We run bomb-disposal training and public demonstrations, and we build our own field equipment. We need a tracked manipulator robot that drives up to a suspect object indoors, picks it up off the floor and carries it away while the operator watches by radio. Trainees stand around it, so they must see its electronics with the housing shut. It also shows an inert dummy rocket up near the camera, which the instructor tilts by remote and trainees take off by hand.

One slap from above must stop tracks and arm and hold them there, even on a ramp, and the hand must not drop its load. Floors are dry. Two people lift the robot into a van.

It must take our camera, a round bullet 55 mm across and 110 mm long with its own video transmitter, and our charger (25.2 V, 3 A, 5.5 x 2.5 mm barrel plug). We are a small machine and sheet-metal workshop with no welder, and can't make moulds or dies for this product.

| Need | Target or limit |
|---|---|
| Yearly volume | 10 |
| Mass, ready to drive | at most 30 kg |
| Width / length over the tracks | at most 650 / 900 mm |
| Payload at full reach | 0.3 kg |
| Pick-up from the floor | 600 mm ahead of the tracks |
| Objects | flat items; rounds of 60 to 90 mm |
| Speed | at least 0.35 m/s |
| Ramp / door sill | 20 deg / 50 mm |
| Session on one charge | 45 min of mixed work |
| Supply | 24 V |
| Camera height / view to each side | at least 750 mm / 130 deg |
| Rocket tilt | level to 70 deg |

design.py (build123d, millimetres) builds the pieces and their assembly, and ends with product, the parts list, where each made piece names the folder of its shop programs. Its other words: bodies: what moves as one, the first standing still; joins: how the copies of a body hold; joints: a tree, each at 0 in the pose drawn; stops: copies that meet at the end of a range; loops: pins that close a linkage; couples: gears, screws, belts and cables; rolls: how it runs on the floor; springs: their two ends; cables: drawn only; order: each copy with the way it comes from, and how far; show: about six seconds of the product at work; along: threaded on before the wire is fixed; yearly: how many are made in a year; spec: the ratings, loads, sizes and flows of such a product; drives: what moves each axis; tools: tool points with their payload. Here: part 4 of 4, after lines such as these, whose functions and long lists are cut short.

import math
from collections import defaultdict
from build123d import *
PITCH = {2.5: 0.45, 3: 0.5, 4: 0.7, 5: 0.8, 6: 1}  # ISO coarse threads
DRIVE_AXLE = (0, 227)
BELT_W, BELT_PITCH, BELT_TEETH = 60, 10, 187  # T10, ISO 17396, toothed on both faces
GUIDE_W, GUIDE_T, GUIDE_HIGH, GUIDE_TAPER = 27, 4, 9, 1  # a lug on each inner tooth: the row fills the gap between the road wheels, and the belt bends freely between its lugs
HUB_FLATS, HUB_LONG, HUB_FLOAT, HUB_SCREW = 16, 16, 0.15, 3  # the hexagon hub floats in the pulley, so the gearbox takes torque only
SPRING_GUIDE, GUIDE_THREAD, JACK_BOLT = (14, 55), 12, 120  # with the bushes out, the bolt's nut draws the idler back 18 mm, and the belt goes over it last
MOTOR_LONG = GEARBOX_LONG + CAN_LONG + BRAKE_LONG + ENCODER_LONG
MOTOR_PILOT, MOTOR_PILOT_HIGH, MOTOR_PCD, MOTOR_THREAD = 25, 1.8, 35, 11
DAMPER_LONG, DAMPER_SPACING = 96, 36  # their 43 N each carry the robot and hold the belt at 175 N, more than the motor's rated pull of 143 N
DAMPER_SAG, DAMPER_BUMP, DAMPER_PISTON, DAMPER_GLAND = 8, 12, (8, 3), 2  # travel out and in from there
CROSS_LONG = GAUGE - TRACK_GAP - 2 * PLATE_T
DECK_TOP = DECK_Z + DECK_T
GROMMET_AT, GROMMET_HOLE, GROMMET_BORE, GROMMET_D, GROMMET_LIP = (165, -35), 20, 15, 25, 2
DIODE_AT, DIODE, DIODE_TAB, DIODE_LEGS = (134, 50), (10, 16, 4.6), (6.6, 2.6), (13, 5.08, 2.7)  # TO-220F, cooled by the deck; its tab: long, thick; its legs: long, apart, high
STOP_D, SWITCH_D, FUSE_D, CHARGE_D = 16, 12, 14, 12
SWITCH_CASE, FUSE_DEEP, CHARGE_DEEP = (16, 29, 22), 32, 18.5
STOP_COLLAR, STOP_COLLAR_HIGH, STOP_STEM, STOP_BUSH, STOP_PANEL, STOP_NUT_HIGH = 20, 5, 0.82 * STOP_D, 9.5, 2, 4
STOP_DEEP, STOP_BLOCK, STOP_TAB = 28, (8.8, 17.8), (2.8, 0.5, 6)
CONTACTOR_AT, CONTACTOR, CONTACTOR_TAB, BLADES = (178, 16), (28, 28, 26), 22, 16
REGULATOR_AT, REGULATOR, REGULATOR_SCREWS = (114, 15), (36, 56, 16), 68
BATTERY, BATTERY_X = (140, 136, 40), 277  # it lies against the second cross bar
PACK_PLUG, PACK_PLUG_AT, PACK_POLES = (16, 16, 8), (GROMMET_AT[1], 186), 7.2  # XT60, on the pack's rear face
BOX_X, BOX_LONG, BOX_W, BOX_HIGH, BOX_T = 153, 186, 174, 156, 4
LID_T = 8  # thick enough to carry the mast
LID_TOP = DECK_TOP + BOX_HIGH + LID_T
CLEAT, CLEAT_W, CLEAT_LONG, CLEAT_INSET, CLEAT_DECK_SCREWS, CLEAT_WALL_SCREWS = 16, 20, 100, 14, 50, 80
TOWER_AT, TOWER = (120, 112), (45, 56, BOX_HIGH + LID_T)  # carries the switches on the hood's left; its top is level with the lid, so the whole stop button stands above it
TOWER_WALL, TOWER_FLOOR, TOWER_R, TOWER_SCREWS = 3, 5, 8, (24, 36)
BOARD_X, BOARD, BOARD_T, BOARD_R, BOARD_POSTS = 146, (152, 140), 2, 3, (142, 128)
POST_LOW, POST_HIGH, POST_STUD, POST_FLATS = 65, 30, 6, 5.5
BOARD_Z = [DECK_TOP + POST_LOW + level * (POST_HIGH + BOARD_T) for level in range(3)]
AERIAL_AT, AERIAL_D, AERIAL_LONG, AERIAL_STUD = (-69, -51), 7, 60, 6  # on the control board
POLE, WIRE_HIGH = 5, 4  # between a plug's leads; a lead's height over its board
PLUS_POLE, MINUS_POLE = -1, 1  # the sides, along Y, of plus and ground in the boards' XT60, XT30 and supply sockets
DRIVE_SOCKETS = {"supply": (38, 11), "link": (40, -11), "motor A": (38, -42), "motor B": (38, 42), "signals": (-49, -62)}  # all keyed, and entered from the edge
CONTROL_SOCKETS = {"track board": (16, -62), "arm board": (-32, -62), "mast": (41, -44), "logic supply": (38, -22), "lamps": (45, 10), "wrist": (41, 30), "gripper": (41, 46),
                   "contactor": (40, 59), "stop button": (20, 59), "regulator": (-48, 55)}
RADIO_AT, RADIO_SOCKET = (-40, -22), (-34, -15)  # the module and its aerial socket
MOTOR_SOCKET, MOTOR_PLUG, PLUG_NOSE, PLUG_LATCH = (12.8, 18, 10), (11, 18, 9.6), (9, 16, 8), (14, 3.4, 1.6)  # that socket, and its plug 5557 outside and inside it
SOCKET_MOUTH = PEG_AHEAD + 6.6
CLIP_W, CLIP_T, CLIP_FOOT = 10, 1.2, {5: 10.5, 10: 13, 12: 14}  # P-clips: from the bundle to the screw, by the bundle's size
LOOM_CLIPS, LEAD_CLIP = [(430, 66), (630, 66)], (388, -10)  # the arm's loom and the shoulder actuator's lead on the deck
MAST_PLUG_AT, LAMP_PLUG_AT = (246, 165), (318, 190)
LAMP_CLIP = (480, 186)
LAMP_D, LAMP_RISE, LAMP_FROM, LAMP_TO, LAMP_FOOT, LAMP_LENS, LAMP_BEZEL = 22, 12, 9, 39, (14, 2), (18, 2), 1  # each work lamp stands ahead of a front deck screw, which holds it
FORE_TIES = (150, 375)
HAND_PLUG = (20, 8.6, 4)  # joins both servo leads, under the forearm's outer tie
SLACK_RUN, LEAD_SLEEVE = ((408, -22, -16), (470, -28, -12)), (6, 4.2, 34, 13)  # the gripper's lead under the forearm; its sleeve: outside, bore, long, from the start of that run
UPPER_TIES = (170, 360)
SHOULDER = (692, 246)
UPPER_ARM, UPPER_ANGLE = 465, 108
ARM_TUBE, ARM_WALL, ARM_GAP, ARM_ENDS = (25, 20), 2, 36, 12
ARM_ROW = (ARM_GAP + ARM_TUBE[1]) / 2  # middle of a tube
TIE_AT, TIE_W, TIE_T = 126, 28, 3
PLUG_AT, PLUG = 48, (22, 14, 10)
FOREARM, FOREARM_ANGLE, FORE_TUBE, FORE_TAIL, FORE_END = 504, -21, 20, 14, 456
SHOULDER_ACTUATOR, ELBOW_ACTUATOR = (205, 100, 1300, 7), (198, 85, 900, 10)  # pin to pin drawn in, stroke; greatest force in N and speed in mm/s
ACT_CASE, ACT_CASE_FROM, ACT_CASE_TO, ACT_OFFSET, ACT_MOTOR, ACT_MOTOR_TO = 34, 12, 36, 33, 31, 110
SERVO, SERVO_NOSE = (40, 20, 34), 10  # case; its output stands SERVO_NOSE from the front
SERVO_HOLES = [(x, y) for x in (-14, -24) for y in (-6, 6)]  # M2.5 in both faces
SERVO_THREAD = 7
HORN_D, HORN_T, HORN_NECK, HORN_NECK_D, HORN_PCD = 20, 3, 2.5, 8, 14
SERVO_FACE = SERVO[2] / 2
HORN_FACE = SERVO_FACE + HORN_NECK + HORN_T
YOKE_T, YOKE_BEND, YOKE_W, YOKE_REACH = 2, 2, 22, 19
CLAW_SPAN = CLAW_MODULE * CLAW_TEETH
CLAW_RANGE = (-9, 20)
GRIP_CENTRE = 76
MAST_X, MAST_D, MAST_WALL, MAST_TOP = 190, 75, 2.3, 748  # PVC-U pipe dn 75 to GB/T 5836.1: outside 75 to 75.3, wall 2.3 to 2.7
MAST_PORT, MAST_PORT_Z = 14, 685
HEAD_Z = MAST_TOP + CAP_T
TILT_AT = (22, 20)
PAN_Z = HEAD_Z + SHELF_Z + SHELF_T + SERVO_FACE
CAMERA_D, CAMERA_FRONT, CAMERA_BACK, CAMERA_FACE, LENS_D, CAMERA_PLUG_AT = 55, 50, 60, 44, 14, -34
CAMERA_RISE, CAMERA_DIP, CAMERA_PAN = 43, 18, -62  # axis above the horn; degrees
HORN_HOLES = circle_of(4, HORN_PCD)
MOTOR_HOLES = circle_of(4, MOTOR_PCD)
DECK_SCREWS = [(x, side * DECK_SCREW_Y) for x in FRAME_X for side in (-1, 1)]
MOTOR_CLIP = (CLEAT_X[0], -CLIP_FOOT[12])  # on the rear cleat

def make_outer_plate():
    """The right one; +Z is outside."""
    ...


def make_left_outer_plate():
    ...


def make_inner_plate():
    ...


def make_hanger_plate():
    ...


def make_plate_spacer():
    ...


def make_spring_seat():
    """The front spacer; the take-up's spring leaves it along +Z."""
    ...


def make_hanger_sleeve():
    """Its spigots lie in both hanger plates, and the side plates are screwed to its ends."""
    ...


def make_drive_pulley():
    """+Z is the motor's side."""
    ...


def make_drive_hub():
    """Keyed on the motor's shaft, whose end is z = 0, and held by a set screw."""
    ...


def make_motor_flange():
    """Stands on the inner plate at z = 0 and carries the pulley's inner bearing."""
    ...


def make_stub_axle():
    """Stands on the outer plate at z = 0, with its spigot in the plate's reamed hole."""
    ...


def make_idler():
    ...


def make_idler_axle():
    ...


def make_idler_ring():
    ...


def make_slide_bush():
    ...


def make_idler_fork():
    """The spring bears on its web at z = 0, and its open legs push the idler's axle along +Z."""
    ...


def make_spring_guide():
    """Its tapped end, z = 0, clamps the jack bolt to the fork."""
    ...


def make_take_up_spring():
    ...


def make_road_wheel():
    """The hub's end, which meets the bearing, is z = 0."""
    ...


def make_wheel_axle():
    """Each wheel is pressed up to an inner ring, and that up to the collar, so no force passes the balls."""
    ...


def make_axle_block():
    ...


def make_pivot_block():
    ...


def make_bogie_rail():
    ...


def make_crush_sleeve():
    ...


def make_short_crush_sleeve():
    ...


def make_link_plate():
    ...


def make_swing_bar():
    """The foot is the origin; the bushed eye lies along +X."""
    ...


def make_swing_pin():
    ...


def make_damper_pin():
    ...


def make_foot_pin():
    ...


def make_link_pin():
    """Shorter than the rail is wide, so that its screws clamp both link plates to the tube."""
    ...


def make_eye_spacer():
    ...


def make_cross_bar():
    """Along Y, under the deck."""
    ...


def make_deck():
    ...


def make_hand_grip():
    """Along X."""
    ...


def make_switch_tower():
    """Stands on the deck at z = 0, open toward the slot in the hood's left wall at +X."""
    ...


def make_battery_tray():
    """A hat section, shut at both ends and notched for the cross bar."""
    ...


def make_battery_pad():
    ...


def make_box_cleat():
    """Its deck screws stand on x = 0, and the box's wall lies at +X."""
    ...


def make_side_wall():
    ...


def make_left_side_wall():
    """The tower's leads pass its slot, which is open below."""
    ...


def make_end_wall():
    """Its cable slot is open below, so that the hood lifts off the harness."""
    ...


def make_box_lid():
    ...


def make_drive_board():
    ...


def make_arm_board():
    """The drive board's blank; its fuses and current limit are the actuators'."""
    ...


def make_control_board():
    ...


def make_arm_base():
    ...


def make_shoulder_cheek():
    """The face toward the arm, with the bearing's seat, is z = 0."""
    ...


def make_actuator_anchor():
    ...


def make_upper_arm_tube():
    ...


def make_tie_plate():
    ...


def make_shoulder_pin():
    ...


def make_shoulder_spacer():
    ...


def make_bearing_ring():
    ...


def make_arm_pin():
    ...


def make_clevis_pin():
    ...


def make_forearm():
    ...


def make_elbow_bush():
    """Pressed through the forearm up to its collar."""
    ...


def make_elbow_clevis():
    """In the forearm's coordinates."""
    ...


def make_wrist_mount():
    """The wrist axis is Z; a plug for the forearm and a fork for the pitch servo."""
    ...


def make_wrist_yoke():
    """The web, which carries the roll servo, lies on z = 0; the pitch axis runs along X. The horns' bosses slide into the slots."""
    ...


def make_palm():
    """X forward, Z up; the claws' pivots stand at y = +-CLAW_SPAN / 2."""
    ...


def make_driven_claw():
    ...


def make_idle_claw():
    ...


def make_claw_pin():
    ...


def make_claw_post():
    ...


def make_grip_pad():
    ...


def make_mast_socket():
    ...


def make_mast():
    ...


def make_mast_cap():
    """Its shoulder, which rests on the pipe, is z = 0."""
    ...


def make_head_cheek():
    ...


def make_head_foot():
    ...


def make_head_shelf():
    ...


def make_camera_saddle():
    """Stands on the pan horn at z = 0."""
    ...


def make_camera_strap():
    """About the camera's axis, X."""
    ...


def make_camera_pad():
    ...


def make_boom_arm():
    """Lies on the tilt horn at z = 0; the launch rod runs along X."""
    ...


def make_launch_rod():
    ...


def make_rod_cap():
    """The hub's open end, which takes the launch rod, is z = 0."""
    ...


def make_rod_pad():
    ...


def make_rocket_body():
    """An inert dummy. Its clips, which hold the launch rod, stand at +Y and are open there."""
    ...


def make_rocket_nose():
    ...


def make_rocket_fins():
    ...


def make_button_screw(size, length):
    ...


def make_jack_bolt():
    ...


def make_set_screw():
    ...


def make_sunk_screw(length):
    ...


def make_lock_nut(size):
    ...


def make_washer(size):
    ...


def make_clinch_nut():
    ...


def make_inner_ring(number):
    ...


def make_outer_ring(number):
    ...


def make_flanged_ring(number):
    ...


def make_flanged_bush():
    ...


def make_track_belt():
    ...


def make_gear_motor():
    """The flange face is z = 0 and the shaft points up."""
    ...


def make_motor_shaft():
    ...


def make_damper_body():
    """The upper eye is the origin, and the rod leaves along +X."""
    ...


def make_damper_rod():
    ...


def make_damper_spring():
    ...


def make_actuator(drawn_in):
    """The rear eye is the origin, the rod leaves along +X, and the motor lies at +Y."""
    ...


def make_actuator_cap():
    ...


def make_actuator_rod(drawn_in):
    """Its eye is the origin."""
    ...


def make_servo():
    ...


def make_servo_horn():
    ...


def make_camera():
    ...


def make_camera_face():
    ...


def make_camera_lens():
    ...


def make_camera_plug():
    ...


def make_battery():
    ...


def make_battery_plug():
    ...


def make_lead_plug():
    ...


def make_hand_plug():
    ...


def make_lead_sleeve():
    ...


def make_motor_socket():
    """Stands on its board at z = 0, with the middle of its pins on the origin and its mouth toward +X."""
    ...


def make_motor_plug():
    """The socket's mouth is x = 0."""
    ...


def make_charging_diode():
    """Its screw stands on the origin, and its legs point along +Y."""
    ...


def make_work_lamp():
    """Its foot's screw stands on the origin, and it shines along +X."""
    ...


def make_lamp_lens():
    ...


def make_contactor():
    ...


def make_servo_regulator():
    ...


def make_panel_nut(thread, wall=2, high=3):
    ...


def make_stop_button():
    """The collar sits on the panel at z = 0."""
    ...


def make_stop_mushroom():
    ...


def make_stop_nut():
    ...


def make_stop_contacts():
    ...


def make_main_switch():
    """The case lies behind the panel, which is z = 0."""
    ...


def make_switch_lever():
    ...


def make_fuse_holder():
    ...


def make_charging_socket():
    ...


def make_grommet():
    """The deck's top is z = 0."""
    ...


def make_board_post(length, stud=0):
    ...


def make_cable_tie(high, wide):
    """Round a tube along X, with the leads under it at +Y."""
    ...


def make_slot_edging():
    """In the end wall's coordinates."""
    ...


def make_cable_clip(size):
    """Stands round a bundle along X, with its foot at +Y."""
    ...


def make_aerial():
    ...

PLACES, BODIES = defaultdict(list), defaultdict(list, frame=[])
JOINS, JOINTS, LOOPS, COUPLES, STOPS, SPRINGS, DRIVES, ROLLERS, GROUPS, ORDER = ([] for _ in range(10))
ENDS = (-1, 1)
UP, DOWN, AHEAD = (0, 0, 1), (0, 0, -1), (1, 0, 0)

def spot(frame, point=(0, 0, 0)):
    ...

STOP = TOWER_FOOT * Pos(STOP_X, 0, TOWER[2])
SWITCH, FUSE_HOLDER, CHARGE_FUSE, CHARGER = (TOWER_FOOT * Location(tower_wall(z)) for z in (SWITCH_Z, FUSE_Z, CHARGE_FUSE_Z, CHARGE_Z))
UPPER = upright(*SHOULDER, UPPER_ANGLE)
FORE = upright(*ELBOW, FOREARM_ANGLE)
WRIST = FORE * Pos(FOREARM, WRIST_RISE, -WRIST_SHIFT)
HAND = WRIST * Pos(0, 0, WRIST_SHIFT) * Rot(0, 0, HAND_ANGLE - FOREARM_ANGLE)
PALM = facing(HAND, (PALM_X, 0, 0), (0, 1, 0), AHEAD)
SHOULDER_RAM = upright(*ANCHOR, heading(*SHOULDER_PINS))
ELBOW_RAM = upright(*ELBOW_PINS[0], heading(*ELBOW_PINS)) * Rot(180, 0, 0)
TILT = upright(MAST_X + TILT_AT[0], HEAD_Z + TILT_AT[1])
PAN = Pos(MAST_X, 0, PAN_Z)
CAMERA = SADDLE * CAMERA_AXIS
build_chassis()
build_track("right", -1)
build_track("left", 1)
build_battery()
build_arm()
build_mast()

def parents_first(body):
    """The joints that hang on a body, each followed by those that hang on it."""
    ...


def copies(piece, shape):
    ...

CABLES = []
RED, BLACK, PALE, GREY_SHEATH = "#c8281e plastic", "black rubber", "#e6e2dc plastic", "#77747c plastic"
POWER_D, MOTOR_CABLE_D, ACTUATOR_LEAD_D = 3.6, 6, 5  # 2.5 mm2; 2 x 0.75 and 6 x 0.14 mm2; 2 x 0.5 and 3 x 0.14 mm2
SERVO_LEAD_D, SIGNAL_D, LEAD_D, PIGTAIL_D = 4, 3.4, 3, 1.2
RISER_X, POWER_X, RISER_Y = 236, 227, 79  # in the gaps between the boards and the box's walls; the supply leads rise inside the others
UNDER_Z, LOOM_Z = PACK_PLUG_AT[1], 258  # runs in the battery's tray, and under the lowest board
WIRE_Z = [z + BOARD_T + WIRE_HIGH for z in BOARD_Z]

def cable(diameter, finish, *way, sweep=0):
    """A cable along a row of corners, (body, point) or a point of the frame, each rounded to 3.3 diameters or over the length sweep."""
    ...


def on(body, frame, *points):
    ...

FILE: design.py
def socket(level, name, pole=0):
    x, y = (CONTROL_SOCKETS if level == 2 else DRIVE_SOCKETS)[name]
    return BOARD_X + x, y + pole * POLE, WIRE_Z[level]


def front_entry(level, name, pole=0):
    """The last corner and the end of a cable that enters a socket from the front gap; a motor's ends in the back of its plug."""
    end = socket(level, name, pole)
    if name.startswith("motor"):
        end = end[0] + SOCKET_MOUTH + MOTOR_PLUG[0], end[1], BOARD_Z[level] + BOARD_T + MOTOR_SOCKET[2] / 2
    return [(POWER_X if name in ("supply", "link", "logic supply") else RISER_X, *end[1:]), end]


def side_entry(level, name, shift=0):
    end = socket(level, name)
    return [(end[0] + shift, math.copysign(RISER_Y, end[1]), end[2]), (end[0] + shift, *end[1:])]


def blade(i, j, z=DECK_TOP + CONTACTOR[2] + 6):
    return CONTACTOR_AT[0] + i * BLADES / 2, CONTACTOR_AT[1] + j * BLADES / 2, z


def wire_supply():
    pack, (gx, gy), high = BATTERY_X - BATTERY[0] / 2 - PACK_PLUG[0], GROMMET_AT, LOOM_Z + 8
    plus, minus = (gy + end * PACK_POLES / 2 for end in ENDS)
    behind = lambda place, x, y, deep: tuple(spot(place, (x, y, -deep)))
    back, turn = TOWER_WALL + SWITCH_CASE[2], FUSE_DEEP + 14  # depths behind the tower's wall
    fuse_in, charge_in = (behind(holder, FUSE_D / 2 - 1, 0, FUSE_DEEP - 10) for holder in (FUSE_HOLDER, CHARGE_FUSE))
    fuse_out, charge_out = ([behind(holder, 0, 0, deep) for deep in (turn, FUSE_DEEP)] for holder in (FUSE_HOLDER, CHARGE_FUSE))
    lane, mouth, inside = TOWER_AT[0] + 13, TOWER_AT[1] - 16, BOX_W / 2 - 40  # through the side wall's slot, ahead of the regulator's leads
    cable(POWER_D, RED, (pack, plus, UNDER_Z), (gx, plus, UNDER_Z), (gx, plus, high), (lane, inside, high), (lane, mouth - 4, high), (lane, mouth - 4, fuse_in[2]), fuse_in)
    cable(POWER_D, RED, *fuse_out[::-1], behind(SWITCH, 0, -8, turn), behind(SWITCH, 0, -8, back))
    cable(POWER_D, RED, behind(SWITCH, 0, 8, back), behind(SWITCH, 0, 8, turn + 2), (lane + 8, mouth, fuse_in[2] + 20), (lane + 8, mouth, high + 6), (lane + 8, inside, high + 6),
          blade(-1, -1, high + 6), blade(-1, -1))
    rail, ground = (front_entry(0, "supply", 0.7 * pole) for pole in (PLUS_POLE, MINUS_POLE))
    cable(POWER_D, BLACK, (pack, minus, UNDER_Z), (gx, minus, UNDER_Z), (gx, minus, LOOM_Z), (*ground[0][:2], LOOM_Z), *ground)
    cable(POWER_D, RED, blade(1, -1), blade(1, -1, high - 1), (*rail[0][:2], high - 1), *rail)
    # The diode lies face up with its legs to the left, so pin 1, the cathode, is the front one.
    anode, cathode = ([(DIODE_AT[0] + end * DIODE_LEGS[1] / 2, DIODE_AT[1] + DIODE[1] - DIODE_TAB[0] / 2 + DIODE_LEGS[0] + run, DECK_TOP + DIODE_LEGS[2]) for run in (0, 6)] for end in ENDS)
    cable(LEAD_D, RED, behind(CHARGER, -2, 0, CHARGE_DEEP), behind(CHARGER, -2, 0, turn), *anode[::-1])
    cable(LEAD_D, RED, *cathode, (cathode[0][0], mouth - 5, DECK_TOP + 20), (charge_in[0], mouth - 5, DECK_TOP + 32), (charge_in[0], mouth - 5, charge_in[2]), charge_in)
    cable(POWER_D, RED, *charge_out[::-1], *fuse_out)
    cable(LEAD_D, BLACK, behind(CHARGER, 2, 0, CHARGE_DEEP), behind(CHARGER, 2, 0, turn - 6), (lane - 1, inside, LOOM_Z), (lane + 7, -6, LOOM_Z), (POWER_X - 25, -4, LOOM_Z), (*ground[0][:2], LOOM_Z), *ground)
    for pole, finish in ((MINUS_POLE / 2, BLACK), (PLUS_POLE / 2, RED)):
        cable(POWER_D, finish, *front_entry(0, "link", pole)[::-1], *front_entry(1, "supply", pole))
        cable(LEAD_D, finish, *front_entry(1, "link", pole)[::-1], *front_entry(2, "logic supply", pole))
    x, y, z = socket(2, "logic supply", MINUS_POLE / 2)  # the pack's own lead goes to pin 3, in the row above the ground pin
    cable(LEAD_D, RED, blade(-1, -1), blade(-1, -1, high + 8), (POWER_X + POLE, y, high + 8), (POWER_X + POLE, y, z + POLE), (x, y, z + POLE))
    for i in ENDS:
        entry = side_entry(2, "contactor", i * 2.5)
        cable(LEAD_D / 2, PALE, blade(i, 1), blade(i, 1, high), (*entry[0][:2], high), *entry)
        entry, tab = side_entry(2, "stop button", i * 1.25), spot(STOP, (-STOP_BLOCK[0] / 2, -i * (STOP_BLOCK[1] - 1.6 * STOP_TAB[0]) / 2, -STOP_DEEP))
        low = LOOM_Z + 2 - i
        cable(LEAD_D / 2, PALE, tab, (*tab[:2], low), (lane + 9, tab[1], low), (lane + 9, RISER_Y, low), (*entry[0][:2], low), *entry)
    for k, finish in enumerate((BLACK, RED, BLACK, RED)):  # 24 V to the regulator, and 7.4 V back
        x, end, lead_z = REGULATOR_AT[0] + (k - 1.5) * 8, REGULATOR_AT[1] + REGULATOR[1] / 2, DECK_TOP + 8
        cable(LEAD_D, finish, (x, end, lead_z), (x, RISER_Y, lead_z), *side_entry(2, "regulator", (k - 1.5) * 4))
    for level, name, finish in ((0, "track board", PALE), (1, "arm board", RED)):
        cable(SIGNAL_D, finish, *side_entry(level, "signals")[::-1], *side_entry(2, name))
    stud, over = (BOARD_X + AERIAL_AT[0], AERIAL_AT[1]), BOARD_Z[2] + 14
    plug = (BOARD_X + RADIO_SOCKET[0], RADIO_SOCKET[1])
    cable(PIGTAIL_D, BLACK, (*stud, BOARD_Z[2] + BOARD_T - 6), (*stud, BOARD_Z[2] - 12), (stud[0] + 16, -RISER_Y, BOARD_Z[2] - 12), (stud[0] + 16, -RISER_Y, over), (*plug, over), (*plug, WIRE_Z[2] - 1))


def wire_tracks():
    tail = CROSS_LONG / 2 - MOTOR_LONG
    for side, name in zip(ENDS, ("motor A", "motor B")):
        entry, apart, clipped = front_entry(0, name), side * MOTOR_CABLE_D / 2, DECK_TOP + CLEAT + CLIP_T + MOTOR_CABLE_D
        cable(MOTOR_CABLE_D, BLACK, (DRIVE_AXLE[0], side * tail, DRIVE_AXLE[1]), (DRIVE_AXLE[0], apart, DRIVE_AXLE[1]), (28, apart, DRIVE_AXLE[1]), (56, MOTOR_CLIP[1] + apart, clipped),
              (MOTOR_CLIP[0] + 18, MOTOR_CLIP[1] + apart, clipped), (140, 1.4 * entry[0][1], LOOM_Z - 10), (*entry[0][:2], LOOM_Z - 10), *entry)


def wire_lamps():
    (px, py), (cx, cy), flat = LAMP_PLUG_AT, LAMP_CLIP, DECK_TOP + CLIP_T + SERVO_LEAD_D / 2
    for side, (x, y) in zip(ENDS, DECK_SCREWS[-2:]):
        entry = front_entry(2, "lamps", side / 2)
        cable(SERVO_LEAD_D, BLACK, *entry[::-1], (RISER_X, entry[0][1], LOOM_Z - 12), (269, entry[0][1], LOOM_Z - 12), (269, side * 90, flat), (269, side * py, flat), (px - PLUG[0] / 2, side * py, flat))
        cable(SERVO_LEAD_D, BLACK, (px + PLUG[0] / 2, side * py, flat), (cx - 40, side * cy, flat), (cx + 20, side * cy, flat), (x - 24, y, DECK_TOP + LAMP_RISE), (x + LAMP_FROM, y, DECK_TOP + LAMP_RISE))


def wire_arm():
    gland, out_z, deck = (ACT_CASE_FROM + 9, ACT_OFFSET + ACT_CASE / 2 + 4, 0), 284, DECK_TOP + CLIP_T + ACTUATOR_LEAD_D / 2
    clear = (gland[0], gland[1] + 20, 0)
    loom = lambda aside, up: [(x + end * 25, y + aside, DECK_TOP + CLIP_T + ACTUATOR_LEAD_D + up) for (x, y), end in zip(LOOM_CLIPS, ENDS)]
    leave = lambda level, name, y, z=out_z: [*front_entry(level, name)[::-1], (RISER_X - 2, y, z), (RISER_X + 34, y, z)]
    cable(ACTUATOR_LEAD_D, PALE, *leave(1, "motor A", -22), (320, LEAD_CLIP[1], deck), (LEAD_CLIP[0] + 16, LEAD_CLIP[1], deck), (404, -22, 264), (436, -22, 300), (408, -6, 342), *on("shoulder actuator", SHOULDER_RAM, clear, gland))
    plug = lambda x: (x, -ARM_TUBE[0] / 2 - PLUG[2] / 2, -ARM_ROW)
    cable(ACTUATOR_LEAD_D, BLACK, *leave(1, "motor B", 22), (320, 30, deck), *loom(2.5, 0), (690, LOOM_CLIPS[1][1] + 2, deck + 2), (728, 66, 245),
          *on("shoulder", UPPER, (PLUG_AT - 42, -34, -ARM_ROW - 6), plug(PLUG_AT - 26), plug(PLUG_AT - PLUG[0] / 2)))
    cable(ACTUATOR_LEAD_D, BLACK, *on("shoulder", UPPER, plug(PLUG_AT + PLUG[0] / 2), plug(PLUG_AT + 24), (140, -64, -20), (225, -82, -6)),
          *on("elbow actuator", ELBOW_RAM, (gland[0], gland[1] + 22, 0), gland), sweep=40)

    back, top = (ARM_TUBE[0] + SERVO_LEAD_D) / 2, (FORE_TUBE + SERVO_LEAD_D) / 2
    hand_plug = lambda end, lane, more=0: (FORE_TIES[1] + end * HAND_PLUG[0] / 2 + more, top, lane)

    def up_the_arm(name, y, lane):
        return [*leave(2, name, y, out_z - 18), (310, y + 4, deck), *loom(-2, lane), (SHOULDER[0] + 12 - lane, 62, deck + 4 + lane),
                *on("shoulder", UPPER, (18, lane - 22, -60), (46, back + 2, lane - 56), (TIE_AT - 10, back + 4, lane - 46), (UPPER_TIES[0] - 16, back, lane - ARM_ROW), (UPPER_ARM - 40, back, lane - ARM_ROW),
                    (UPPER_ARM + 18, back + 6, lane - ARM_ROW)),
                *on("elbow", FORE, (2, 27, lane - 16), (85, 20, lane - 9), (FORE_TIES[0] - 18, top, lane), hand_plug(-1, lane))]

    belly = -SERVO[1] / 2
    cable(SERVO_LEAD_D, RED, *up_the_arm("wrist", 6, 2.1))
    cable(SERVO_LEAD_D, RED, *up_the_arm("gripper", 12, -2.1))
    cable(SERVO_LEAD_D, RED, *on("elbow", FORE, hand_plug(1, 2.1), hand_plug(1, 2.1, 8), (414, 14, 18), (442, -10, 18)), *on("elbow", WRIST, (-24, belly - 16, 10), (-24, belly, 10)))
    cable(SERVO_LEAD_D, RED, *on("elbow", FORE, hand_plug(1, -2.1), hand_plug(1, -2.1, 8), (405, 13, -20), *SLACK_RUN), *on("wrist pitch", HAND, (14, -36, -18)),
          *on("wrist roll", PALM, (-18, 50, -30), (0, 52, -8), (0, CLAW_SPAN / 2 + SERVO_NOSE, -8)))
    tail = SERVO_NOSE - SERVO[0]  # the link to the roll servo crosses the pitch axis, so its length serves the whole range
    cable(SERVO_LEAD_D, BLACK, *on("elbow", WRIST, (-24, belly, -8), (-24, belly - 16, -8), (-20, belly - 12, -38)),
          *on("wrist pitch", HAND, (6, -2, tail - 24), (YOKE_REACH + SERVO_FACE, 0, tail - 22), (YOKE_REACH + SERVO_FACE, 0, tail)))


def wire_mast():
    """The mast's leads leave the hood by its front slot and end in a plug on the deck, so the hood lifts off with them."""
    behind, (px, py), level, over = MAST_X - MAST_D / 2 - 22, MAST_PLUG_AT, DECK_TOP + PLUG[2] / 2, LID_TOP - LID_T - 12
    entry = front_entry(2, "mast")
    cable(ACTUATOR_LEAD_D, BLACK, *entry[::-1], (RISER_X, -14, WIRE_Z[1] + 8), (RISER_X, -14, LOOM_Z), (272, -8, LOOM_Z), (274, 100, level + 4), (274, py + 6, level + 2), (px + PLUG[1] / 2, py + 6, level))

    def up_the_mast(aside, reach):
        return [(px + aside, py - PLUG[0] / 2, level), (px + aside, py - 36, level), (256 + aside, 84, 272), (266 + aside, aside - 4, 296), (RISER_X - 1, aside - 4, 296), (RISER_X - 1, aside - 4, over),
                (MAST_X, aside - 4, over), (MAST_X, aside, MAST_PORT_Z - 30), (MAST_X - 15, aside, MAST_PORT_Z), (reach, aside, MAST_PORT_Z)]

    tail = SERVO_NOSE - SERVO[0]
    cable(SERVO_LEAD_D, GREY_SHEATH, *up_the_mast(-2.5, behind), (behind + 8, -8, HEAD_Z + TILT_AT[1]), *on("frame", TILT, (tail, 0, 8)), sweep=14)
    cable(SERVO_LEAD_D, RED, *on("frame", TILT, (tail, 0, -8)), (behind + 14, 8, HEAD_Z + TILT_AT[1]), (behind + 14, 4, PAN_Z), *on("frame", PAN, (tail, 4, 0)))
    plug = (CAMERA_PLUG_AT, -CAMERA_D / 2 - 16)
    low = MAST_PORT_Z - 48  # the hanging loop that the camera draws on as it pans
    cable(LEAD_D, PALE, *up_the_mast(2.5, behind + 10), (behind + 10, 6, low), (behind + 14, 28, low), (behind + 14, 28, MAST_TOP), (behind + 4, 22, PAN_Z - 20), *on("camera pan", CAMERA, (*plug, -40), (*plug, -6)), sweep=12)


wire_supply()
wire_tracks()
wire_lamps()
wire_arm()
wire_mast()


# ================================================================ materials and bought units
PLATE, GREY, TUBE = ("aluminium 6061-T6", "aluminium"), ("aluminium 6061-T6", "dark grey anodised aluminium"), ("aluminium 6063-T6", "aluminium")
CLAW = ("aluminium 7075-T6", "light grey anodised aluminium")
PIN_STEEL = ("alloy steel 42CrMo4", "blackened steel")
STAINLESS, ACRYLIC, PVC = ("stainless steel 303", "stainless steel"), ("acrylic", "clear"), ("PVC", "white plastic")
WHITE_PRINT, BLUE_PRINT = ("PA12", "white plastic"), ("PA12", "#0f95cf plastic")
GEAR_MOTOR = "planetary gear motor 42 mm with 775 motor, 24 V 90 W, 51:1, 120 rpm, 5 N m, 4.5 A, keyed 10 mm shaft, encoder, spring brake 0.14 N m on the rotor (24 V 5 W to release)"
DAMPER = f"coil-over oil damper {DAMPER_LONG + DAMPER_SAG} mm, stroke {DAMPER_SAG + DAMPER_BUMP}, spring 5 N/mm with 3 N preload"
WHEEL_BEARING = "flanged ball bearing F626-2RS, 6 x 19 x 6"
BUS_SERVO = "dual-shaft bus servo 40 x 20, 7.4 V 2.5 A, metal gears 300:1, 3.5 N m, 300 deg, with angle sensor"
RADIO_CAMERA = "bullet camera 55 mm, 5 V 2 W, with infrared lamps and video transmitter"
STOP_BUTTON = "emergency stop button 16 mm, 30 mm head, twist release, 1 NC"
MAIN_SWITCH = "toggle switch M12, on-off, SPST, 30 A 28 V dc"
PACK = "lithium-ion battery pack 6S4P, 22.2 V (25.2 V charged), 10 Ah, 30 A, with its own 30 A fuse, protection board, thermistor, XT60 socket and plug"
FUSE = "panel fuse holder 6.3 x 32 with {} fuse"
MINI_FIT = "Molex Mini-Fit Jr. 8-pole right-angle socket 5569 and latching plug 5557, 9 A"
WORK_LAMP = "LED work lamp 22 mm, 24 V 2 W, cool white, aluminium case with foot"


def made(folder, material, finish):
    return {"folder": folder, "material": material, "finish": finish}


def bought(name, material, finish, grams, **more):
    return {"bought": name, "material": material, "finish": finish, "grams": grams, **more}


def thread(size, start, end, place=(0, 0), male=False):
    return {"male": male, "d": size, "pitch": PITCH.get(size, 1), "from": [*place, start], "to": [*place, end]}


def actuator_pieces(title, drawn_in, stroke, force, speed):
    name = f"electric linear actuator 24 V 1.5 A, {force} N, {speed} mm/s, stroke {stroke}, {drawn_in} drawn in, self-locking, with end switches and potentiometer"
    return {f"{title} actuator": bought(name, "aluminium and zinc", "aluminium", 560), f"{title} actuator cap": bought(name, "pa6", "black plastic", 12), f"{title} rod": bought(name, "aluminium", "aluminium", 90)}


def screw_piece(piece):
    kind, size = piece.split(" M")
    return {"bought": f"{'ISO10642' if kind == 'Sunk screw' else 'ISO7380'} M{size}", "finish": "blackened steel" if kind == "Black screw" or size in ("4x35", "4x45", "4x20") else "stainless steel"}


if __name__ == "__main__":
    assembly = Compound(children=[
        *copies("Outer plate", make_outer_plate()),  # Outer plate
        *copies("Left outer plate", make_left_outer_plate()),  # Left outer plate
        *copies("Inner plate", make_inner_plate()),  # Inner plate
        *copies("Hanger plate", make_hanger_plate()),  # Hanger plate
        *copies("Plate spacer", make_plate_spacer()),  # Plate spacer
        *copies("Spring seat", make_spring_seat()),  # Spring seat
        *copies("Hanger sleeve", make_hanger_sleeve()),  # Hanger sleeve
        *copies("Drive pulley", make_drive_pulley()),  # Drive pulley
        *copies("Drive hub", make_drive_hub()),  # Drive hub
        *copies("Motor flange", make_motor_flange()),  # Motor flange
        *copies("Stub axle", make_stub_axle()),  # Stub axle
        *copies("Idler", make_idler()),  # Idler
        *copies("Idler axle", make_idler_axle()),  # Idler axle
        *copies("Idler ring", make_idler_ring()),  # Idler ring
        *copies("Slide bush", make_slide_bush()),  # Slide bush
        *copies("Idler fork", make_idler_fork()),  # Idler fork
        *copies("Spring guide", make_spring_guide()),  # Spring guide
        *copies("Take-up spring", make_take_up_spring()),  # Take-up spring
        *copies("Road wheel", make_road_wheel()),  # Road wheel
        *copies("Wheel axle", make_wheel_axle()),  # Wheel axle
        *copies("Axle block", make_axle_block()),  # Axle block
        *copies("Pivot block", make_pivot_block()),  # Pivot block
        *copies("Bogie rail", make_bogie_rail()),  # Bogie rail
        *copies("Crush sleeve", make_crush_sleeve()),  # Crush sleeve
        *copies("Short crush sleeve", make_short_crush_sleeve()),  # Short crush sleeve
        *copies("Link plate", make_link_plate()),  # Link plate
        *copies("Swing bar", make_swing_bar()),  # Swing bar
        *copies("Swing pin", make_swing_pin()),  # Swing pin
        *copies("Damper pin", make_damper_pin()),  # Damper pin
        *copies("Foot pin", make_foot_pin()),  # Foot pin
        *copies("Link pin", make_link_pin()),  # Link pin
        *copies("Eye spacer", make_eye_spacer()),  # Eye spacer
        *copies("Cross bar", make_cross_bar()),  # Cross bar
        *copies("Deck", make_deck()),  # Deck
        *copies("Hand grip", make_hand_grip()),  # Hand grip
        *copies("Switch tower", make_switch_tower()),  # Switch tower
        *copies("Battery tray", make_battery_tray()),  # Battery tray
        *copies("Battery pad", make_battery_pad()),  # Battery pad
        *copies("Box cleat", make_box_cleat()),  # Box cleat
        *copies("Side wall", make_side_wall()),  # Side wall
        *copies("Left side wall", make_left_side_wall()),  # Left side wall
        *copies("End wall", make_end_wall()),  # End wall
        *copies("Box lid", make_box_lid()),  # Box lid
        *copies("Drive board", make_drive_board()),  # Drive board
        *copies("Arm board", make_arm_board()),  # Arm board
        *copies("Control board", make_control_board()),  # Control board
        *copies("Arm base", make_arm_base()),  # Arm base
        *copies("Shoulder cheek", make_shoulder_cheek()),  # Shoulder cheek
        *copies("Actuator anchor", make_actuator_anchor()),  # Actuator anchor
        *copies("Upper arm tube", make_upper_arm_tube()),  # Upper arm tube
        *copies("Tie plate", make_tie_plate()),  # Tie plate
        *copies("Shoulder pin", make_shoulder_pin()),  # Shoulder pin
        *copies("Shoulder spacer", make_shoulder_spacer()),  # Shoulder spacer
        *copies("Bearing ring", make_bearing_ring()),  # Bearing ring
        *copies("Arm pin", make_arm_pin()),  # Arm pin
        *copies("Clevis pin", make_clevis_pin()),  # Clevis pin
        *copies("Forearm", make_forearm()),  # Forearm
        *copies("Elbow bush", make_elbow_bush()),  # Elbow bush
        *copies("Elbow clevis", make_elbow_clevis()),  # Elbow clevis
        *copies("Wrist mount", make_wrist_mount()),  # Wrist mount
        *copies("Wrist yoke", make_wrist_yoke()),  # Wrist yoke
        *copies("Palm", make_palm()),  # Palm
        *copies("Driven claw", make_driven_claw()),  # Driven claw
        *copies("Idle claw", make_idle_claw()),  # Idle claw
        *copies("Claw pin", make_claw_pin()),  # Claw pin
        *copies("Claw post", make_claw_post()),  # Claw post
        *copies("Grip pad", make_grip_pad()),  # Grip pad
        *copies("Mast socket", make_mast_socket()),  # Mast socket
        *copies("Mast", make_mast()),  # Mast
        *copies("Mast cap", make_mast_cap()),  # Mast cap
        *copies("Head cheek", make_head_cheek()),  # Head cheek
        *copies("Head foot", make_head_foot()),  # Head foot
        *copies("Head shelf", make_head_shelf()),  # Head shelf
        *copies("Camera saddle", make_camera_saddle()),  # Camera saddle
        *copies("Camera strap", make_camera_strap()),  # Camera strap
        *copies("Camera pad", make_camera_pad()),  # Camera pad
        *copies("Boom arm", make_boom_arm()),  # Boom arm
        *copies("Launch rod", make_launch_rod()),  # Launch rod
        *copies("Rod cap", make_rod_cap()),  # Rod cap
        *copies("Rod pad", make_rod_pad()),  # Rod pad
        *copies("Rocket body", make_rocket_body()),  # Rocket body
        *copies("Rocket nose", make_rocket_nose()),  # Rocket nose
        *copies("Rocket fins", make_rocket_fins()),  # Rocket fins
        *copies("Track belt", make_track_belt()),  # Track belt
        *copies("Gear motor", make_gear_motor()),  # Gear motor
        *copies("Motor shaft", make_motor_shaft()),  # Motor shaft
        *copies("Damper body", make_damper_body()),  # Damper body
        *copies("Damper rod", make_damper_rod()),  # Damper rod
        *copies("Damper spring", make_damper_spring()),  # Damper spring
        *copies("Flanged bush", make_flanged_bush()),  # Flanged bush
        *copies("Inner ring F626", make_inner_ring("F626")),  # Inner ring F626

        *copies("Outer ring F626", make_flanged_ring("F626")),  # Outer ring F626
        *copies("Slot edging", make_slot_edging()),  # Slot edging
        *copies("Cable clip 12", make_cable_clip(12)),  # Cable clip 12
        *copies("Cable clip 10", make_cable_clip(10)),  # Cable clip 10
        *copies("Cable clip 5", make_cable_clip(5)),  # Cable clip 5
        *copies("Battery plug", make_battery_plug()),  # Battery plug
        *copies("Inner ring 608", make_inner_ring("608")),  # Inner ring 608
        *copies("Outer ring 608", make_outer_ring("608")),  # Outer ring 608
        *copies("Inner ring 6001", make_inner_ring("6001")),  # Inner ring 6001
        *copies("Outer ring 6001", make_outer_ring("6001")),  # Outer ring 6001
        *copies("Inner ring 6804", make_inner_ring("6804")),  # Inner ring 6804
        *copies("Outer ring 6804", make_outer_ring("6804")),  # Outer ring 6804
        *copies("Shoulder actuator", make_actuator(SHOULDER_ACTUATOR[0])),  # Shoulder actuator
        *copies("Shoulder actuator cap", make_actuator_cap()),  # Shoulder actuator cap
        *copies("Shoulder rod", make_actuator_rod(SHOULDER_ACTUATOR[0])),  # Shoulder rod
        *copies("Elbow actuator", make_actuator(ELBOW_ACTUATOR[0])),  # Elbow actuator
        *copies("Elbow actuator cap", make_actuator_cap()),  # Elbow actuator cap
        *copies("Elbow rod", make_actuator_rod(ELBOW_ACTUATOR[0])),  # Elbow rod
        *copies("Servo", make_servo()),  # Servo
        *copies("Servo horn", make_servo_horn()),  # Servo horn
        *copies("Camera", make_camera()),  # Camera
        *copies("Camera face", make_camera_face()),  # Camera face
        *copies("Camera lens", make_camera_lens()),  # Camera lens
        *copies("Camera plug", make_camera_plug()),  # Camera plug
        *copies("Battery", make_battery()),  # Battery
        *copies("Arm plug", make_lead_plug()),  # Arm plug
        *copies("Hand plug", make_hand_plug()),  # Hand plug
        *copies("Lead sleeve", make_lead_sleeve()),  # Lead sleeve
        *copies("Mast plug", make_lead_plug()),  # Mast plug
        *copies("Lamp plug", make_lead_plug()),  # Lamp plug
        *copies("Motor socket", make_motor_socket()),  # Motor socket
        *copies("Motor plug", make_motor_plug()),  # Motor plug
        *copies("Work lamp", make_work_lamp()),  # Work lamp
        *copies("Work lamp lens", make_lamp_lens()),  # Work lamp lens
        *copies("Contactor", make_contactor()),  # Contactor
        *copies("Servo regulator", make_servo_regulator()),  # Servo regulator
        *copies("Stop button", make_stop_button()),  # Stop button
        *copies("Stop mushroom", make_stop_mushroom()),  # Stop mushroom
        *copies("Main switch", make_main_switch()),  # Main switch
        *copies("Switch lever", make_switch_lever()),  # Switch lever
        *copies("Fuse holder", make_fuse_holder()),  # Fuse holder
        *copies("Charging fuse holder", make_fuse_holder()),  # Charging fuse holder
        *copies("Charging diode", make_charging_diode()),  # Charging diode
        *copies("Charging socket", make_charging_socket()),  # Charging socket
        *copies("Grommet", make_grommet()),  # Grommet
        *copies("Aerial", make_aerial()),  # Aerial
        *copies("Stop button nut", make_stop_nut()),  # Stop button nut
        *copies("Stop contacts", make_stop_contacts()),  # Stop contacts
        *copies("Switch nut", make_panel_nut(SWITCH_D)),  # Switch nut
        *copies("Fuse holder nut", make_panel_nut(FUSE_D)),  # Fuse holder nut
        *copies("Aerial nut", make_panel_nut(AERIAL_STUD, 1, 2)),  # Aerial nut
        *copies("Upper arm tie", make_cable_tie(*ARM_TUBE)),  # Upper arm tie
        *copies("Forearm tie", make_cable_tie(FORE_TUBE, FORE_TUBE)),  # Forearm tie
        *copies("Long board post", make_board_post(POST_LOW)),  # Long board post
        *copies("Board post", make_board_post(POST_HIGH, POST_STUD)),  # Board post
        *copies("Lock nut M3", make_lock_nut(3)),  # Lock nut M3
        *copies("Lock nut M4", make_lock_nut(4)),  # Lock nut M4
        *copies("Lock nut M6", make_lock_nut(6)),  # Lock nut M6
        *copies("Jack bolt", make_jack_bolt()),  # Jack bolt
        *copies("Hub set screw", make_set_screw()),  # Hub set screw
        *copies("Clinch nut M4", make_clinch_nut()),  # Clinch nut M4
        *copies("Washer M4", make_washer(4)),  # Washer M4
        *copies("Washer M5", make_washer(5)),  # Washer M5
        *copies("Black screw M4x12", make_button_screw(4, 12)),  # Black screw M4x12
        *copies("Black screw M5x12", make_button_screw(5, 12)),  # Black screw M5x12
        *copies("Screw M2.5x6", make_button_screw(2.5, 6)),  # Screw M2.5x6
        *copies("Screw M2.5x8", make_button_screw(2.5, 8)),  # Screw M2.5x8
        *copies("Screw M2.5x14", make_button_screw(2.5, 14)),  # Screw M2.5x14
        *copies("Screw M3x6", make_button_screw(3, 6)),  # Screw M3x6
        *copies("Screw M3x8", make_button_screw(3, 8)),  # Screw M3x8
        *copies("Screw M3x12", make_button_screw(3, 12)),  # Screw M3x12
        *copies("Screw M4x8", make_button_screw(4, 8)),  # Screw M4x8
        *copies("Screw M4x10", make_button_screw(4, 10)),  # Screw M4x10
        *copies("Screw M4x12", make_button_screw(4, 12)),  # Screw M4x12
        *copies("Screw M4x16", make_button_screw(4, 16)),  # Screw M4x16
        *copies("Screw M4x20", make_button_screw(4, 20)),  # Screw M4x20
        *copies("Screw M4x30", make_button_screw(4, 30)),  # Screw M4x30
        *copies("Screw M4x35", make_button_screw(4, 35)),  # Screw M4x35
        *copies("Screw M4x45", make_button_screw(4, 45)),  # Screw M4x45
        *copies("Screw M5x12", make_button_screw(5, 12)),  # Screw M5x12
        *copies("Screw M5x16", make_button_screw(5, 16)),  # Screw M5x16
        *copies("Screw M5x20", make_button_screw(5, 20)),  # Screw M5x20
        *copies("Sunk screw M4x12", make_sunk_screw(12)),  # Sunk screw M4x12
        *copies("Sunk screw M4x16", make_sunk_screw(16)),  # Sunk screw M4x16
    ])

product = {
    "name": "Tracked EOD manipulator robot",
    "yearly": 10,
    "pieces": {
        "Outer plate": made("outer_plate", *PLATE),
        "Left outer plate": made("left_outer_plate", *PLATE),
        "Inner plate": made("inner_plate", *PLATE),
        "Hanger plate": made("hanger_plate", *GREY),
        "Plate spacer": made("plate_spacer", *PLATE),
        "Spring seat": made("spring_seat", *PLATE),
        "Hanger sleeve": made("hanger_sleeve", *PLATE),
        "Drive pulley": made("drive_pulley", *PLATE),
        "Drive hub": made("drive_hub", "steel C45", "blackened steel"),
        "Motor flange": made("motor_flange", *PLATE),
        "Stub axle": made("stub_axle", *STAINLESS),
        "Idler": made("idler", "acetal (POM)", "light grey plastic"),
        "Idler axle": made("idler_axle", *PLATE),
        "Idler ring": made("idler_ring", *PLATE),
        "Slide bush": made("slide_bush", "phosphor bronze", "bronze"),
        "Idler fork": made("idler_fork", "structural steel S355", "zinc steel"),
        "Spring guide": made("spring_guide", *PLATE),
        "Take-up spring": made("take_up_spring", "spring steel", "blackened steel"),
        "Road wheel": made("road_wheel", *PLATE),
        "Wheel axle": made("wheel_axle", *STAINLESS),
        "Axle block": made("axle_block", *GREY),
        "Pivot block": made("pivot_block", *PLATE),
        "Bogie rail": made("bogie_rail", *TUBE),
        "Crush sleeve": made("crush_sleeve", *TUBE),
        "Short crush sleeve": made("short_crush_sleeve", *TUBE),
        "Link plate": made("link_plate", *PLATE),
        "Swing bar": made("swing_bar", *PLATE),
        "Swing pin": made("swing_pin", *STAINLESS),
        "Damper pin": made("damper_pin", *STAINLESS),
        "Foot pin": made("foot_pin", *STAINLESS),
        "Link pin": made("link_pin", *STAINLESS),
        "Eye spacer": made("eye_spacer", *PLATE),
        "Cross bar": made("cross_bar", *PLATE),
        "Deck": made("deck", *PLATE),
        "Hand grip": made("hand_grip", *PVC),
        "Switch tower": made("switch_tower", *WHITE_PRINT),
        "Battery tray": made("battery_tray", "aluminium 5052-H32", "aluminium"),
        "Battery pad": made("battery_pad", "foam", "black foam"),
        "Box cleat": made("box_cleat", *PLATE),
        "Side wall": made("side_wall", *ACRYLIC),
        "Left side wall": made("left_side_wall", *ACRYLIC),
        "End wall": made("end_wall", *ACRYLIC),
        "Box lid": made("box_lid", "acrylic", "#d9dcdf plastic"),
        "Drive board": made("drive_board", "FR4", "black plastic"),
        "Arm board": made("arm_board", "FR4", "black plastic"),
        "Control board": made("control_board", "FR4", "black plastic"),
        "Arm base": made("arm_base", *PLATE),
        "Shoulder cheek": made("shoulder_cheek", *PLATE),
        "Actuator anchor": made("actuator_anchor", *PLATE),
        "Upper arm tube": made("upper_arm_tube", *TUBE),
        "Tie plate": made("tie_plate", *PLATE),
        "Shoulder pin": made("shoulder_pin", *STAINLESS),
        "Shoulder spacer": made("shoulder_spacer", *PLATE),
        "Bearing ring": made("bearing_ring", *PLATE),
        "Arm pin": made("arm_pin", *PIN_STEEL),
        "Clevis pin": made("clevis_pin", *STAINLESS),
        "Forearm": made("forearm", *TUBE),
        "Elbow bush": made("elbow_bush", "phosphor bronze", "bronze"),
        "Elbow clevis": made("elbow_clevis", *PLATE),
        "Wrist mount": made("wrist_mount", "PA12", "black plastic"),
        "Wrist yoke": made("wrist_yoke", "aluminium 5052-H32", "black paint"),
        "Palm": made("palm", "PA12", "black plastic"),
        "Driven claw": made("driven_claw", *CLAW),
        "Idle claw": made("idle_claw", *CLAW),
        "Claw pin": made("claw_pin", *STAINLESS),
        "Claw post": made("claw_post", *GREY),
        "Grip pad": made("grip_pad", "rubber NBR", "light grey rubber"),
        "Mast socket": made("mast_socket", *PVC),
        "Mast": made("mast", *PVC),
        "Mast cap": made("mast_cap", *PVC),
        "Head cheek": made("head_cheek", *PLATE),
        "Head foot": made("head_foot", *PLATE),
        "Head shelf": made("head_shelf", *PLATE),
        "Camera saddle": made("camera_saddle", *WHITE_PRINT),
        "Camera strap": made("camera_strap", *WHITE_PRINT),
        "Camera pad": made("camera_pad", "rubber NBR", "black rubber"),
        "Boom arm": made("boom_arm", *WHITE_PRINT),
        "Launch rod": made("launch_rod", "steel C45", "blackened steel"),
        "Rod cap": made("rod_cap", *WHITE_PRINT),
        "Rod pad": made("rod_pad", "foam", "black foam"),
        "Rocket body": made("rocket_body", *WHITE_PRINT),
        "Rocket nose": made("rocket_nose", *BLUE_PRINT),
        "Rocket fins": made("rocket_fins", *BLUE_PRINT),
        "Track belt": bought(f"timing belt T10, toothed on both faces, with a guide lug {GUIDE_W} x {GUIDE_HIGH} on each inner tooth, {BELT_W} wide, endless, {BELT_TEETH * BELT_PITCH} long", "rubber", "#3a3836 rubber", 715, flexible=True),
        "Gear motor": bought(GEAR_MOTOR, "steel and zinc", "steel", 900, threads=[thread(4, 0, -MOTOR_THREAD, hole) for hole in MOTOR_HOLES]),
        "Motor shaft": bought(GEAR_MOTOR, "steel C45", "steel", 28),
        "Damper body": bought(DAMPER, "aluminium", "black paint", 16),
        "Damper rod": bought(DAMPER, "steel", "blackened steel", 7),
        "Damper spring": bought(DAMPER, "spring steel", "blackened steel", 8),
        "Flanged bush": bought("flanged plain bush 8 x 10 x 5.5, flange 15, plastic", "filled pa6 with solid lubricant", "dark grey plastic", 0.37),
        "Inner ring F626": bought(WHEEL_BEARING, "bearing steel 100Cr6", "steel", 2.5),
        "Outer ring F626": bought(WHEEL_BEARING, "bearing steel 100Cr6", "steel", 6.7),
        **{f"{which} ring {number}": {"bought": f"BEARING {number}"} for number in ("608", "6001", "6804") for which in ("Inner", "Outer")},
        **actuator_pieces("Shoulder", *SHOULDER_ACTUATOR),
        **actuator_pieces("Elbow", *ELBOW_ACTUATOR),
        "Servo": bought(BUS_SERVO, "pa6, glass-filled", "black plastic", 56, threads=[thread(2.5, end * SERVO_FACE, end * (SERVO_FACE - SERVO_THREAD), hole) for hole in SERVO_HOLES for end in ENDS]),
        "Servo horn": bought(BUS_SERVO, "aluminium", "dark grey anodised aluminium", 4, threads=[thread(2.5, HORN_FACE, HORN_FACE - HORN_T, hole) for hole in HORN_HOLES]),
        "Camera": bought(RADIO_CAMERA, "abs", "white plastic", 150),
        "Camera face": bought(RADIO_CAMERA, "pc", "grey plastic", 8),
        "Camera lens": bought(RADIO_CAMERA, "glass", "black plastic", 4),
        "Camera plug": bought(RADIO_CAMERA, "pvc", "#dfe08a plastic", 5),
        "Battery": bought(PACK, "lithium cells in shrink sleeve", "#22324a plastic", 1500),
        "Battery plug": bought(PACK, "pa6", "#d8b020 plastic", 4),
        "Arm plug": bought("keyed 5-pole plug and socket 9 A, with adhesive base", "pa6", "#e8e4c8 plastic", 5),
        "Hand plug": bought("keyed 6-pole plug and socket 5 A, with adhesive base", "pa6", "black plastic", 1),
        "Lead sleeve": bought("heat-shrink sleeve 6 mm", "polyolefin", "black rubber", 0.5, flexible=True),
        "Mast plug": bought("keyed 5-pole plug and angled socket 9 A, with adhesive base", "pa6", RED, 5),
        "Lamp plug": bought("keyed 2-pole plug and socket 9 A, with adhesive base", "pa6", "white plastic", 4),
        "Motor socket": bought(MINI_FIT, "pa6", "white plastic", 4),
        "Motor plug": bought(MINI_FIT, "pa6", "white plastic", 3),
        "Work lamp": bought(WORK_LAMP, "aluminium", "aluminium", 26),
        "Work lamp lens": bought(WORK_LAMP, "pc", "clear", 0.6),
        "Contactor": bought("power relay 24 V coil, 40 A, with mounting tab and blade terminals", "pa6", "#24457a plastic", 38),
        "Servo regulator": bought("step-down converter 24 V to 7.4 V, 10 A, potted", "aluminium", "dark grey anodised aluminium", 70),
        "Stop button": bought(STOP_BUTTON, "pa6", "black plastic", 5, threads=[thread(STOP_D, -STOP_BUSH, -0.5, male=True)]),
        "Stop mushroom": bought(STOP_BUTTON, "pa6", "red plastic", 6),
        "Stop button nut": bought(STOP_BUTTON, "pa6", "grey plastic", 1.5, threads=[thread(STOP_D, 0.1 - STOP_PANEL - STOP_NUT_HIGH, -STOP_PANEL)]),
        "Stop contacts": bought(STOP_BUTTON, "pa6", "grey plastic", 5),
        "Main switch": bought(MAIN_SWITCH, "bakelite", "black plastic", 25, threads=[thread(SWITCH_D, 0, 11, male=True)]),
        "Switch lever": bought(MAIN_SWITCH, "brass", "chrome", 4),
        "Switch nut": bought("panel nut M12 x 1", "brass", "chrome", 2.5, threads=[thread(SWITCH_D, 0, 3)]),
        "Fuse holder": bought(FUSE.format("20 A slow"), "bakelite", "black plastic", 14, threads=[thread(FUSE_D, 0, -10, male=True)]),
        "Charging fuse holder": bought(FUSE.format("4 A fast"), "bakelite", "black plastic", 14, threads=[thread(FUSE_D, 0, -10, male=True)]),
        "Charging diode": bought("Schottky diode 10 A 100 V, insulated case TO-220F", "epoxy and copper", "black plastic", 1.9),
        "Fuse holder nut": bought("panel nut M14 x 1", "pa6", "black plastic", 1.2, threads=[thread(FUSE_D, 0, 3)]),
        "Charging socket": bought("DC barrel socket, panel 5.5 x 2.5, M12, 30 V 5 A", "pa6, glass-filled", "black plastic", 2.6, threads=[thread(CHARGE_D, 0, -14, male=True)]),
        "Grommet": bought("rubber grommet for a 20 mm hole, 20 x 15, 3 mm panel", "rubber", "black rubber", 2.2),
        "Aerial": bought("stub aerial 2.4 GHz with M6 bulkhead bush and U.FL lead", "tpe", "black plastic", 8, threads=[thread(AERIAL_STUD, 0, -6, male=True)]),
        "Aerial nut": bought("bulkhead nut M6, 8 across flats", "brass", "brass", 0.5, threads=[thread(AERIAL_STUD, 0, 2)]),
        "Slot edging": bought("nylon grommet strip for 4 mm panels", "pa6", "clear", 5),
        **{f"Cable clip {size}": bought(f"nylon P-clip {size} mm, {CLIP_W} wide, M4", "pa6", "white plastic", 0.8) for size in CLIP_FOOT},
        "Upper arm tie": bought("nylon tie-wrap 4.8 x 120", "pa6", "white plastic", 0.7, flexible=True),
        "Forearm tie": bought("nylon tie-wrap 4.8 x 120", "pa6", "white plastic", 0.7, flexible=True),
        "Long board post": bought(f"hexagon standoff M3 x {POST_LOW}, female-female, brass", "brass", "brass", 13, threads=[thread(3, 0, 8), thread(3, POST_LOW, POST_LOW - 8)]),
        "Board post": bought(f"male-female hexagon standoff M3 x {POST_HIGH} + 6, brass", "brass", "brass", 6.7, threads=[thread(3, 0, -POST_STUD, male=True), thread(3, POST_HIGH, POST_HIGH - 8)]),
        "Lock nut M3": {"bought": "ISO10511 M3"},
        "Lock nut M4": {"bought": "ISO10511 M4"},
        "Lock nut M6": {"bought": "ISO7040 M6"},
        "Jack bolt": {"bought": f"ISO4017 M6x{JACK_BOLT}"},
        "Hub set screw": {"bought": f"ISO4026 M{HUB_SCREW}x{HUB_SCREW}"},
        "Washer M4": bought("large washer ISO7093 M4, 12 x 1, stainless", "stainless steel", "stainless steel", 0.8),
        "Washer M5": {"bought": "ISO7089 M5"},
        "Clinch nut M4": {"bought": "CLINCH M4"},
        **{piece: screw_piece(piece) for piece in PLACES if "crew M" in piece},
    },
    "bodies": dict(BODIES),
    "joins": JOINS,  # the hood's four screws go in dry at 0.3 N m, as threadlocker cracks acrylic; every other screw that ends in a metal thread is also set in medium threadlocker
    "joints": parents_first("frame"),
    "stops": STOPS,
    "loops": LOOPS,
    "couples": COUPLES,
    "rolls": {"along": AHEAD, "wheels": ROLLERS, "driven_by": ROLLERS[0][0]},  # both belts drive, and it steers by their difference
    "springs": SPRINGS,
    "drives": DRIVES,
    "tools": [{"on": "Palm-1", "at": spot(PALM, (GRIP_CENTRE, 0, 0)), "payload_kg": 0.3}],
    # 24 V (25.2 V charged, 20 V flat), 20 A: battery (10 Ah) > its plug > fuse > main switch > contactor terminal 30 > control board.
    # Charging, 25.2 V, 3 A: socket > diode > 4 A fuse > the lead between main fuse and switch. The diode keeps the socket's pin dead, and blocks a shorted or reversed charger.
    # Control board: a 1.1 A fuse for logic, coils, lamps and precharge, and a 5 A fuse for the servo regulator. 5 V, 2 A and 3.3 V, 1 A: its own converters.
    # 24 V drives, 20 A: contactor terminal 87 > drive board > arm board > control board, which charges their 3800 uF through 56 ohm (0.45 A, 1 s) and only then closes the contactor.
    # It reads this rail too, and doesn't arm if the rail stays up with the contactor off, as with a welded contact.
    # The stop button breaks the coils of the contactor and both relays and the precharge, and by a second way, through a gate, switches all bridges off and lets the brakes fall in.
    # 7.4 V, 10 A: servo regulator > control board > servo relay > mast lead. The wrist and gripper leads are fed ahead of that relay, and the bus relay carries their data line:
    # at a stop these three servos can get no order, and hold the last one, which is never more than 20 ms ahead. So the hand neither moves on nor drops its load.
    # Track motors (4.5 A, 9 A peak), their encoders and brakes (0.2 A): bridges A and B of the drive board, each behind a 7.5 A fuse and limited to 9 A, one eight-core cable each.
    # Actuators (1.5 A) and their potentiometers: bridges A and B of the arm board, each behind a 2 A fuse and limited to 1.8 A, one five-core cable each, the elbow's by way of the arm plug; the end switches are inside them.
    # The inputs of drive board and arm board, their current signals and sensor lines: a 14-core cable each to the control board. Work lamps (2 x 2 W): a transistor on the control board, a lead and plug each. There is no fan.
    # Bus servos (2.5 A): wrist lead > hand plug > pitch > roll; gripper lead > hand plug > gripper; mast plug > head lead > tilt > pan. Camera: 5 V from the mast plug. Aerial: a coaxial lead to the radio module.
    "cables": CABLES,
    "order": GROUPS + ORDER,
    "show": [
        {"light": True, "seconds": 0.3},
        {"move": {"right track": 720, "left track": 720, "camera pan": -CAMERA_PAN, "gripper": CLAW_RANGE[1]}, "seconds": 1.5},
        {"move": {"shoulder": -68, "elbow": 30, "wrist pitch": 38}, "seconds": 1.5},
        {"move": {"gripper": CLAW_RANGE[0] / 2}, "seconds": 0.5},
        {"move": {"shoulder": -15, "elbow": 65, "wrist pitch": -50, "wrist roll": 60, "boom tilt": -40}, "seconds": 1.5},
        {"move": {"shoulder": 0, "elbow": 0, "wrist pitch": 0, "wrist roll": 0, "gripper": 0, "boom tilt": 0, "camera pan": 0, "right track": 0, "left track": 0}, "seconds": 1.5},
    ],
    "spec": {"grams": 22000, "volts": 24},
}
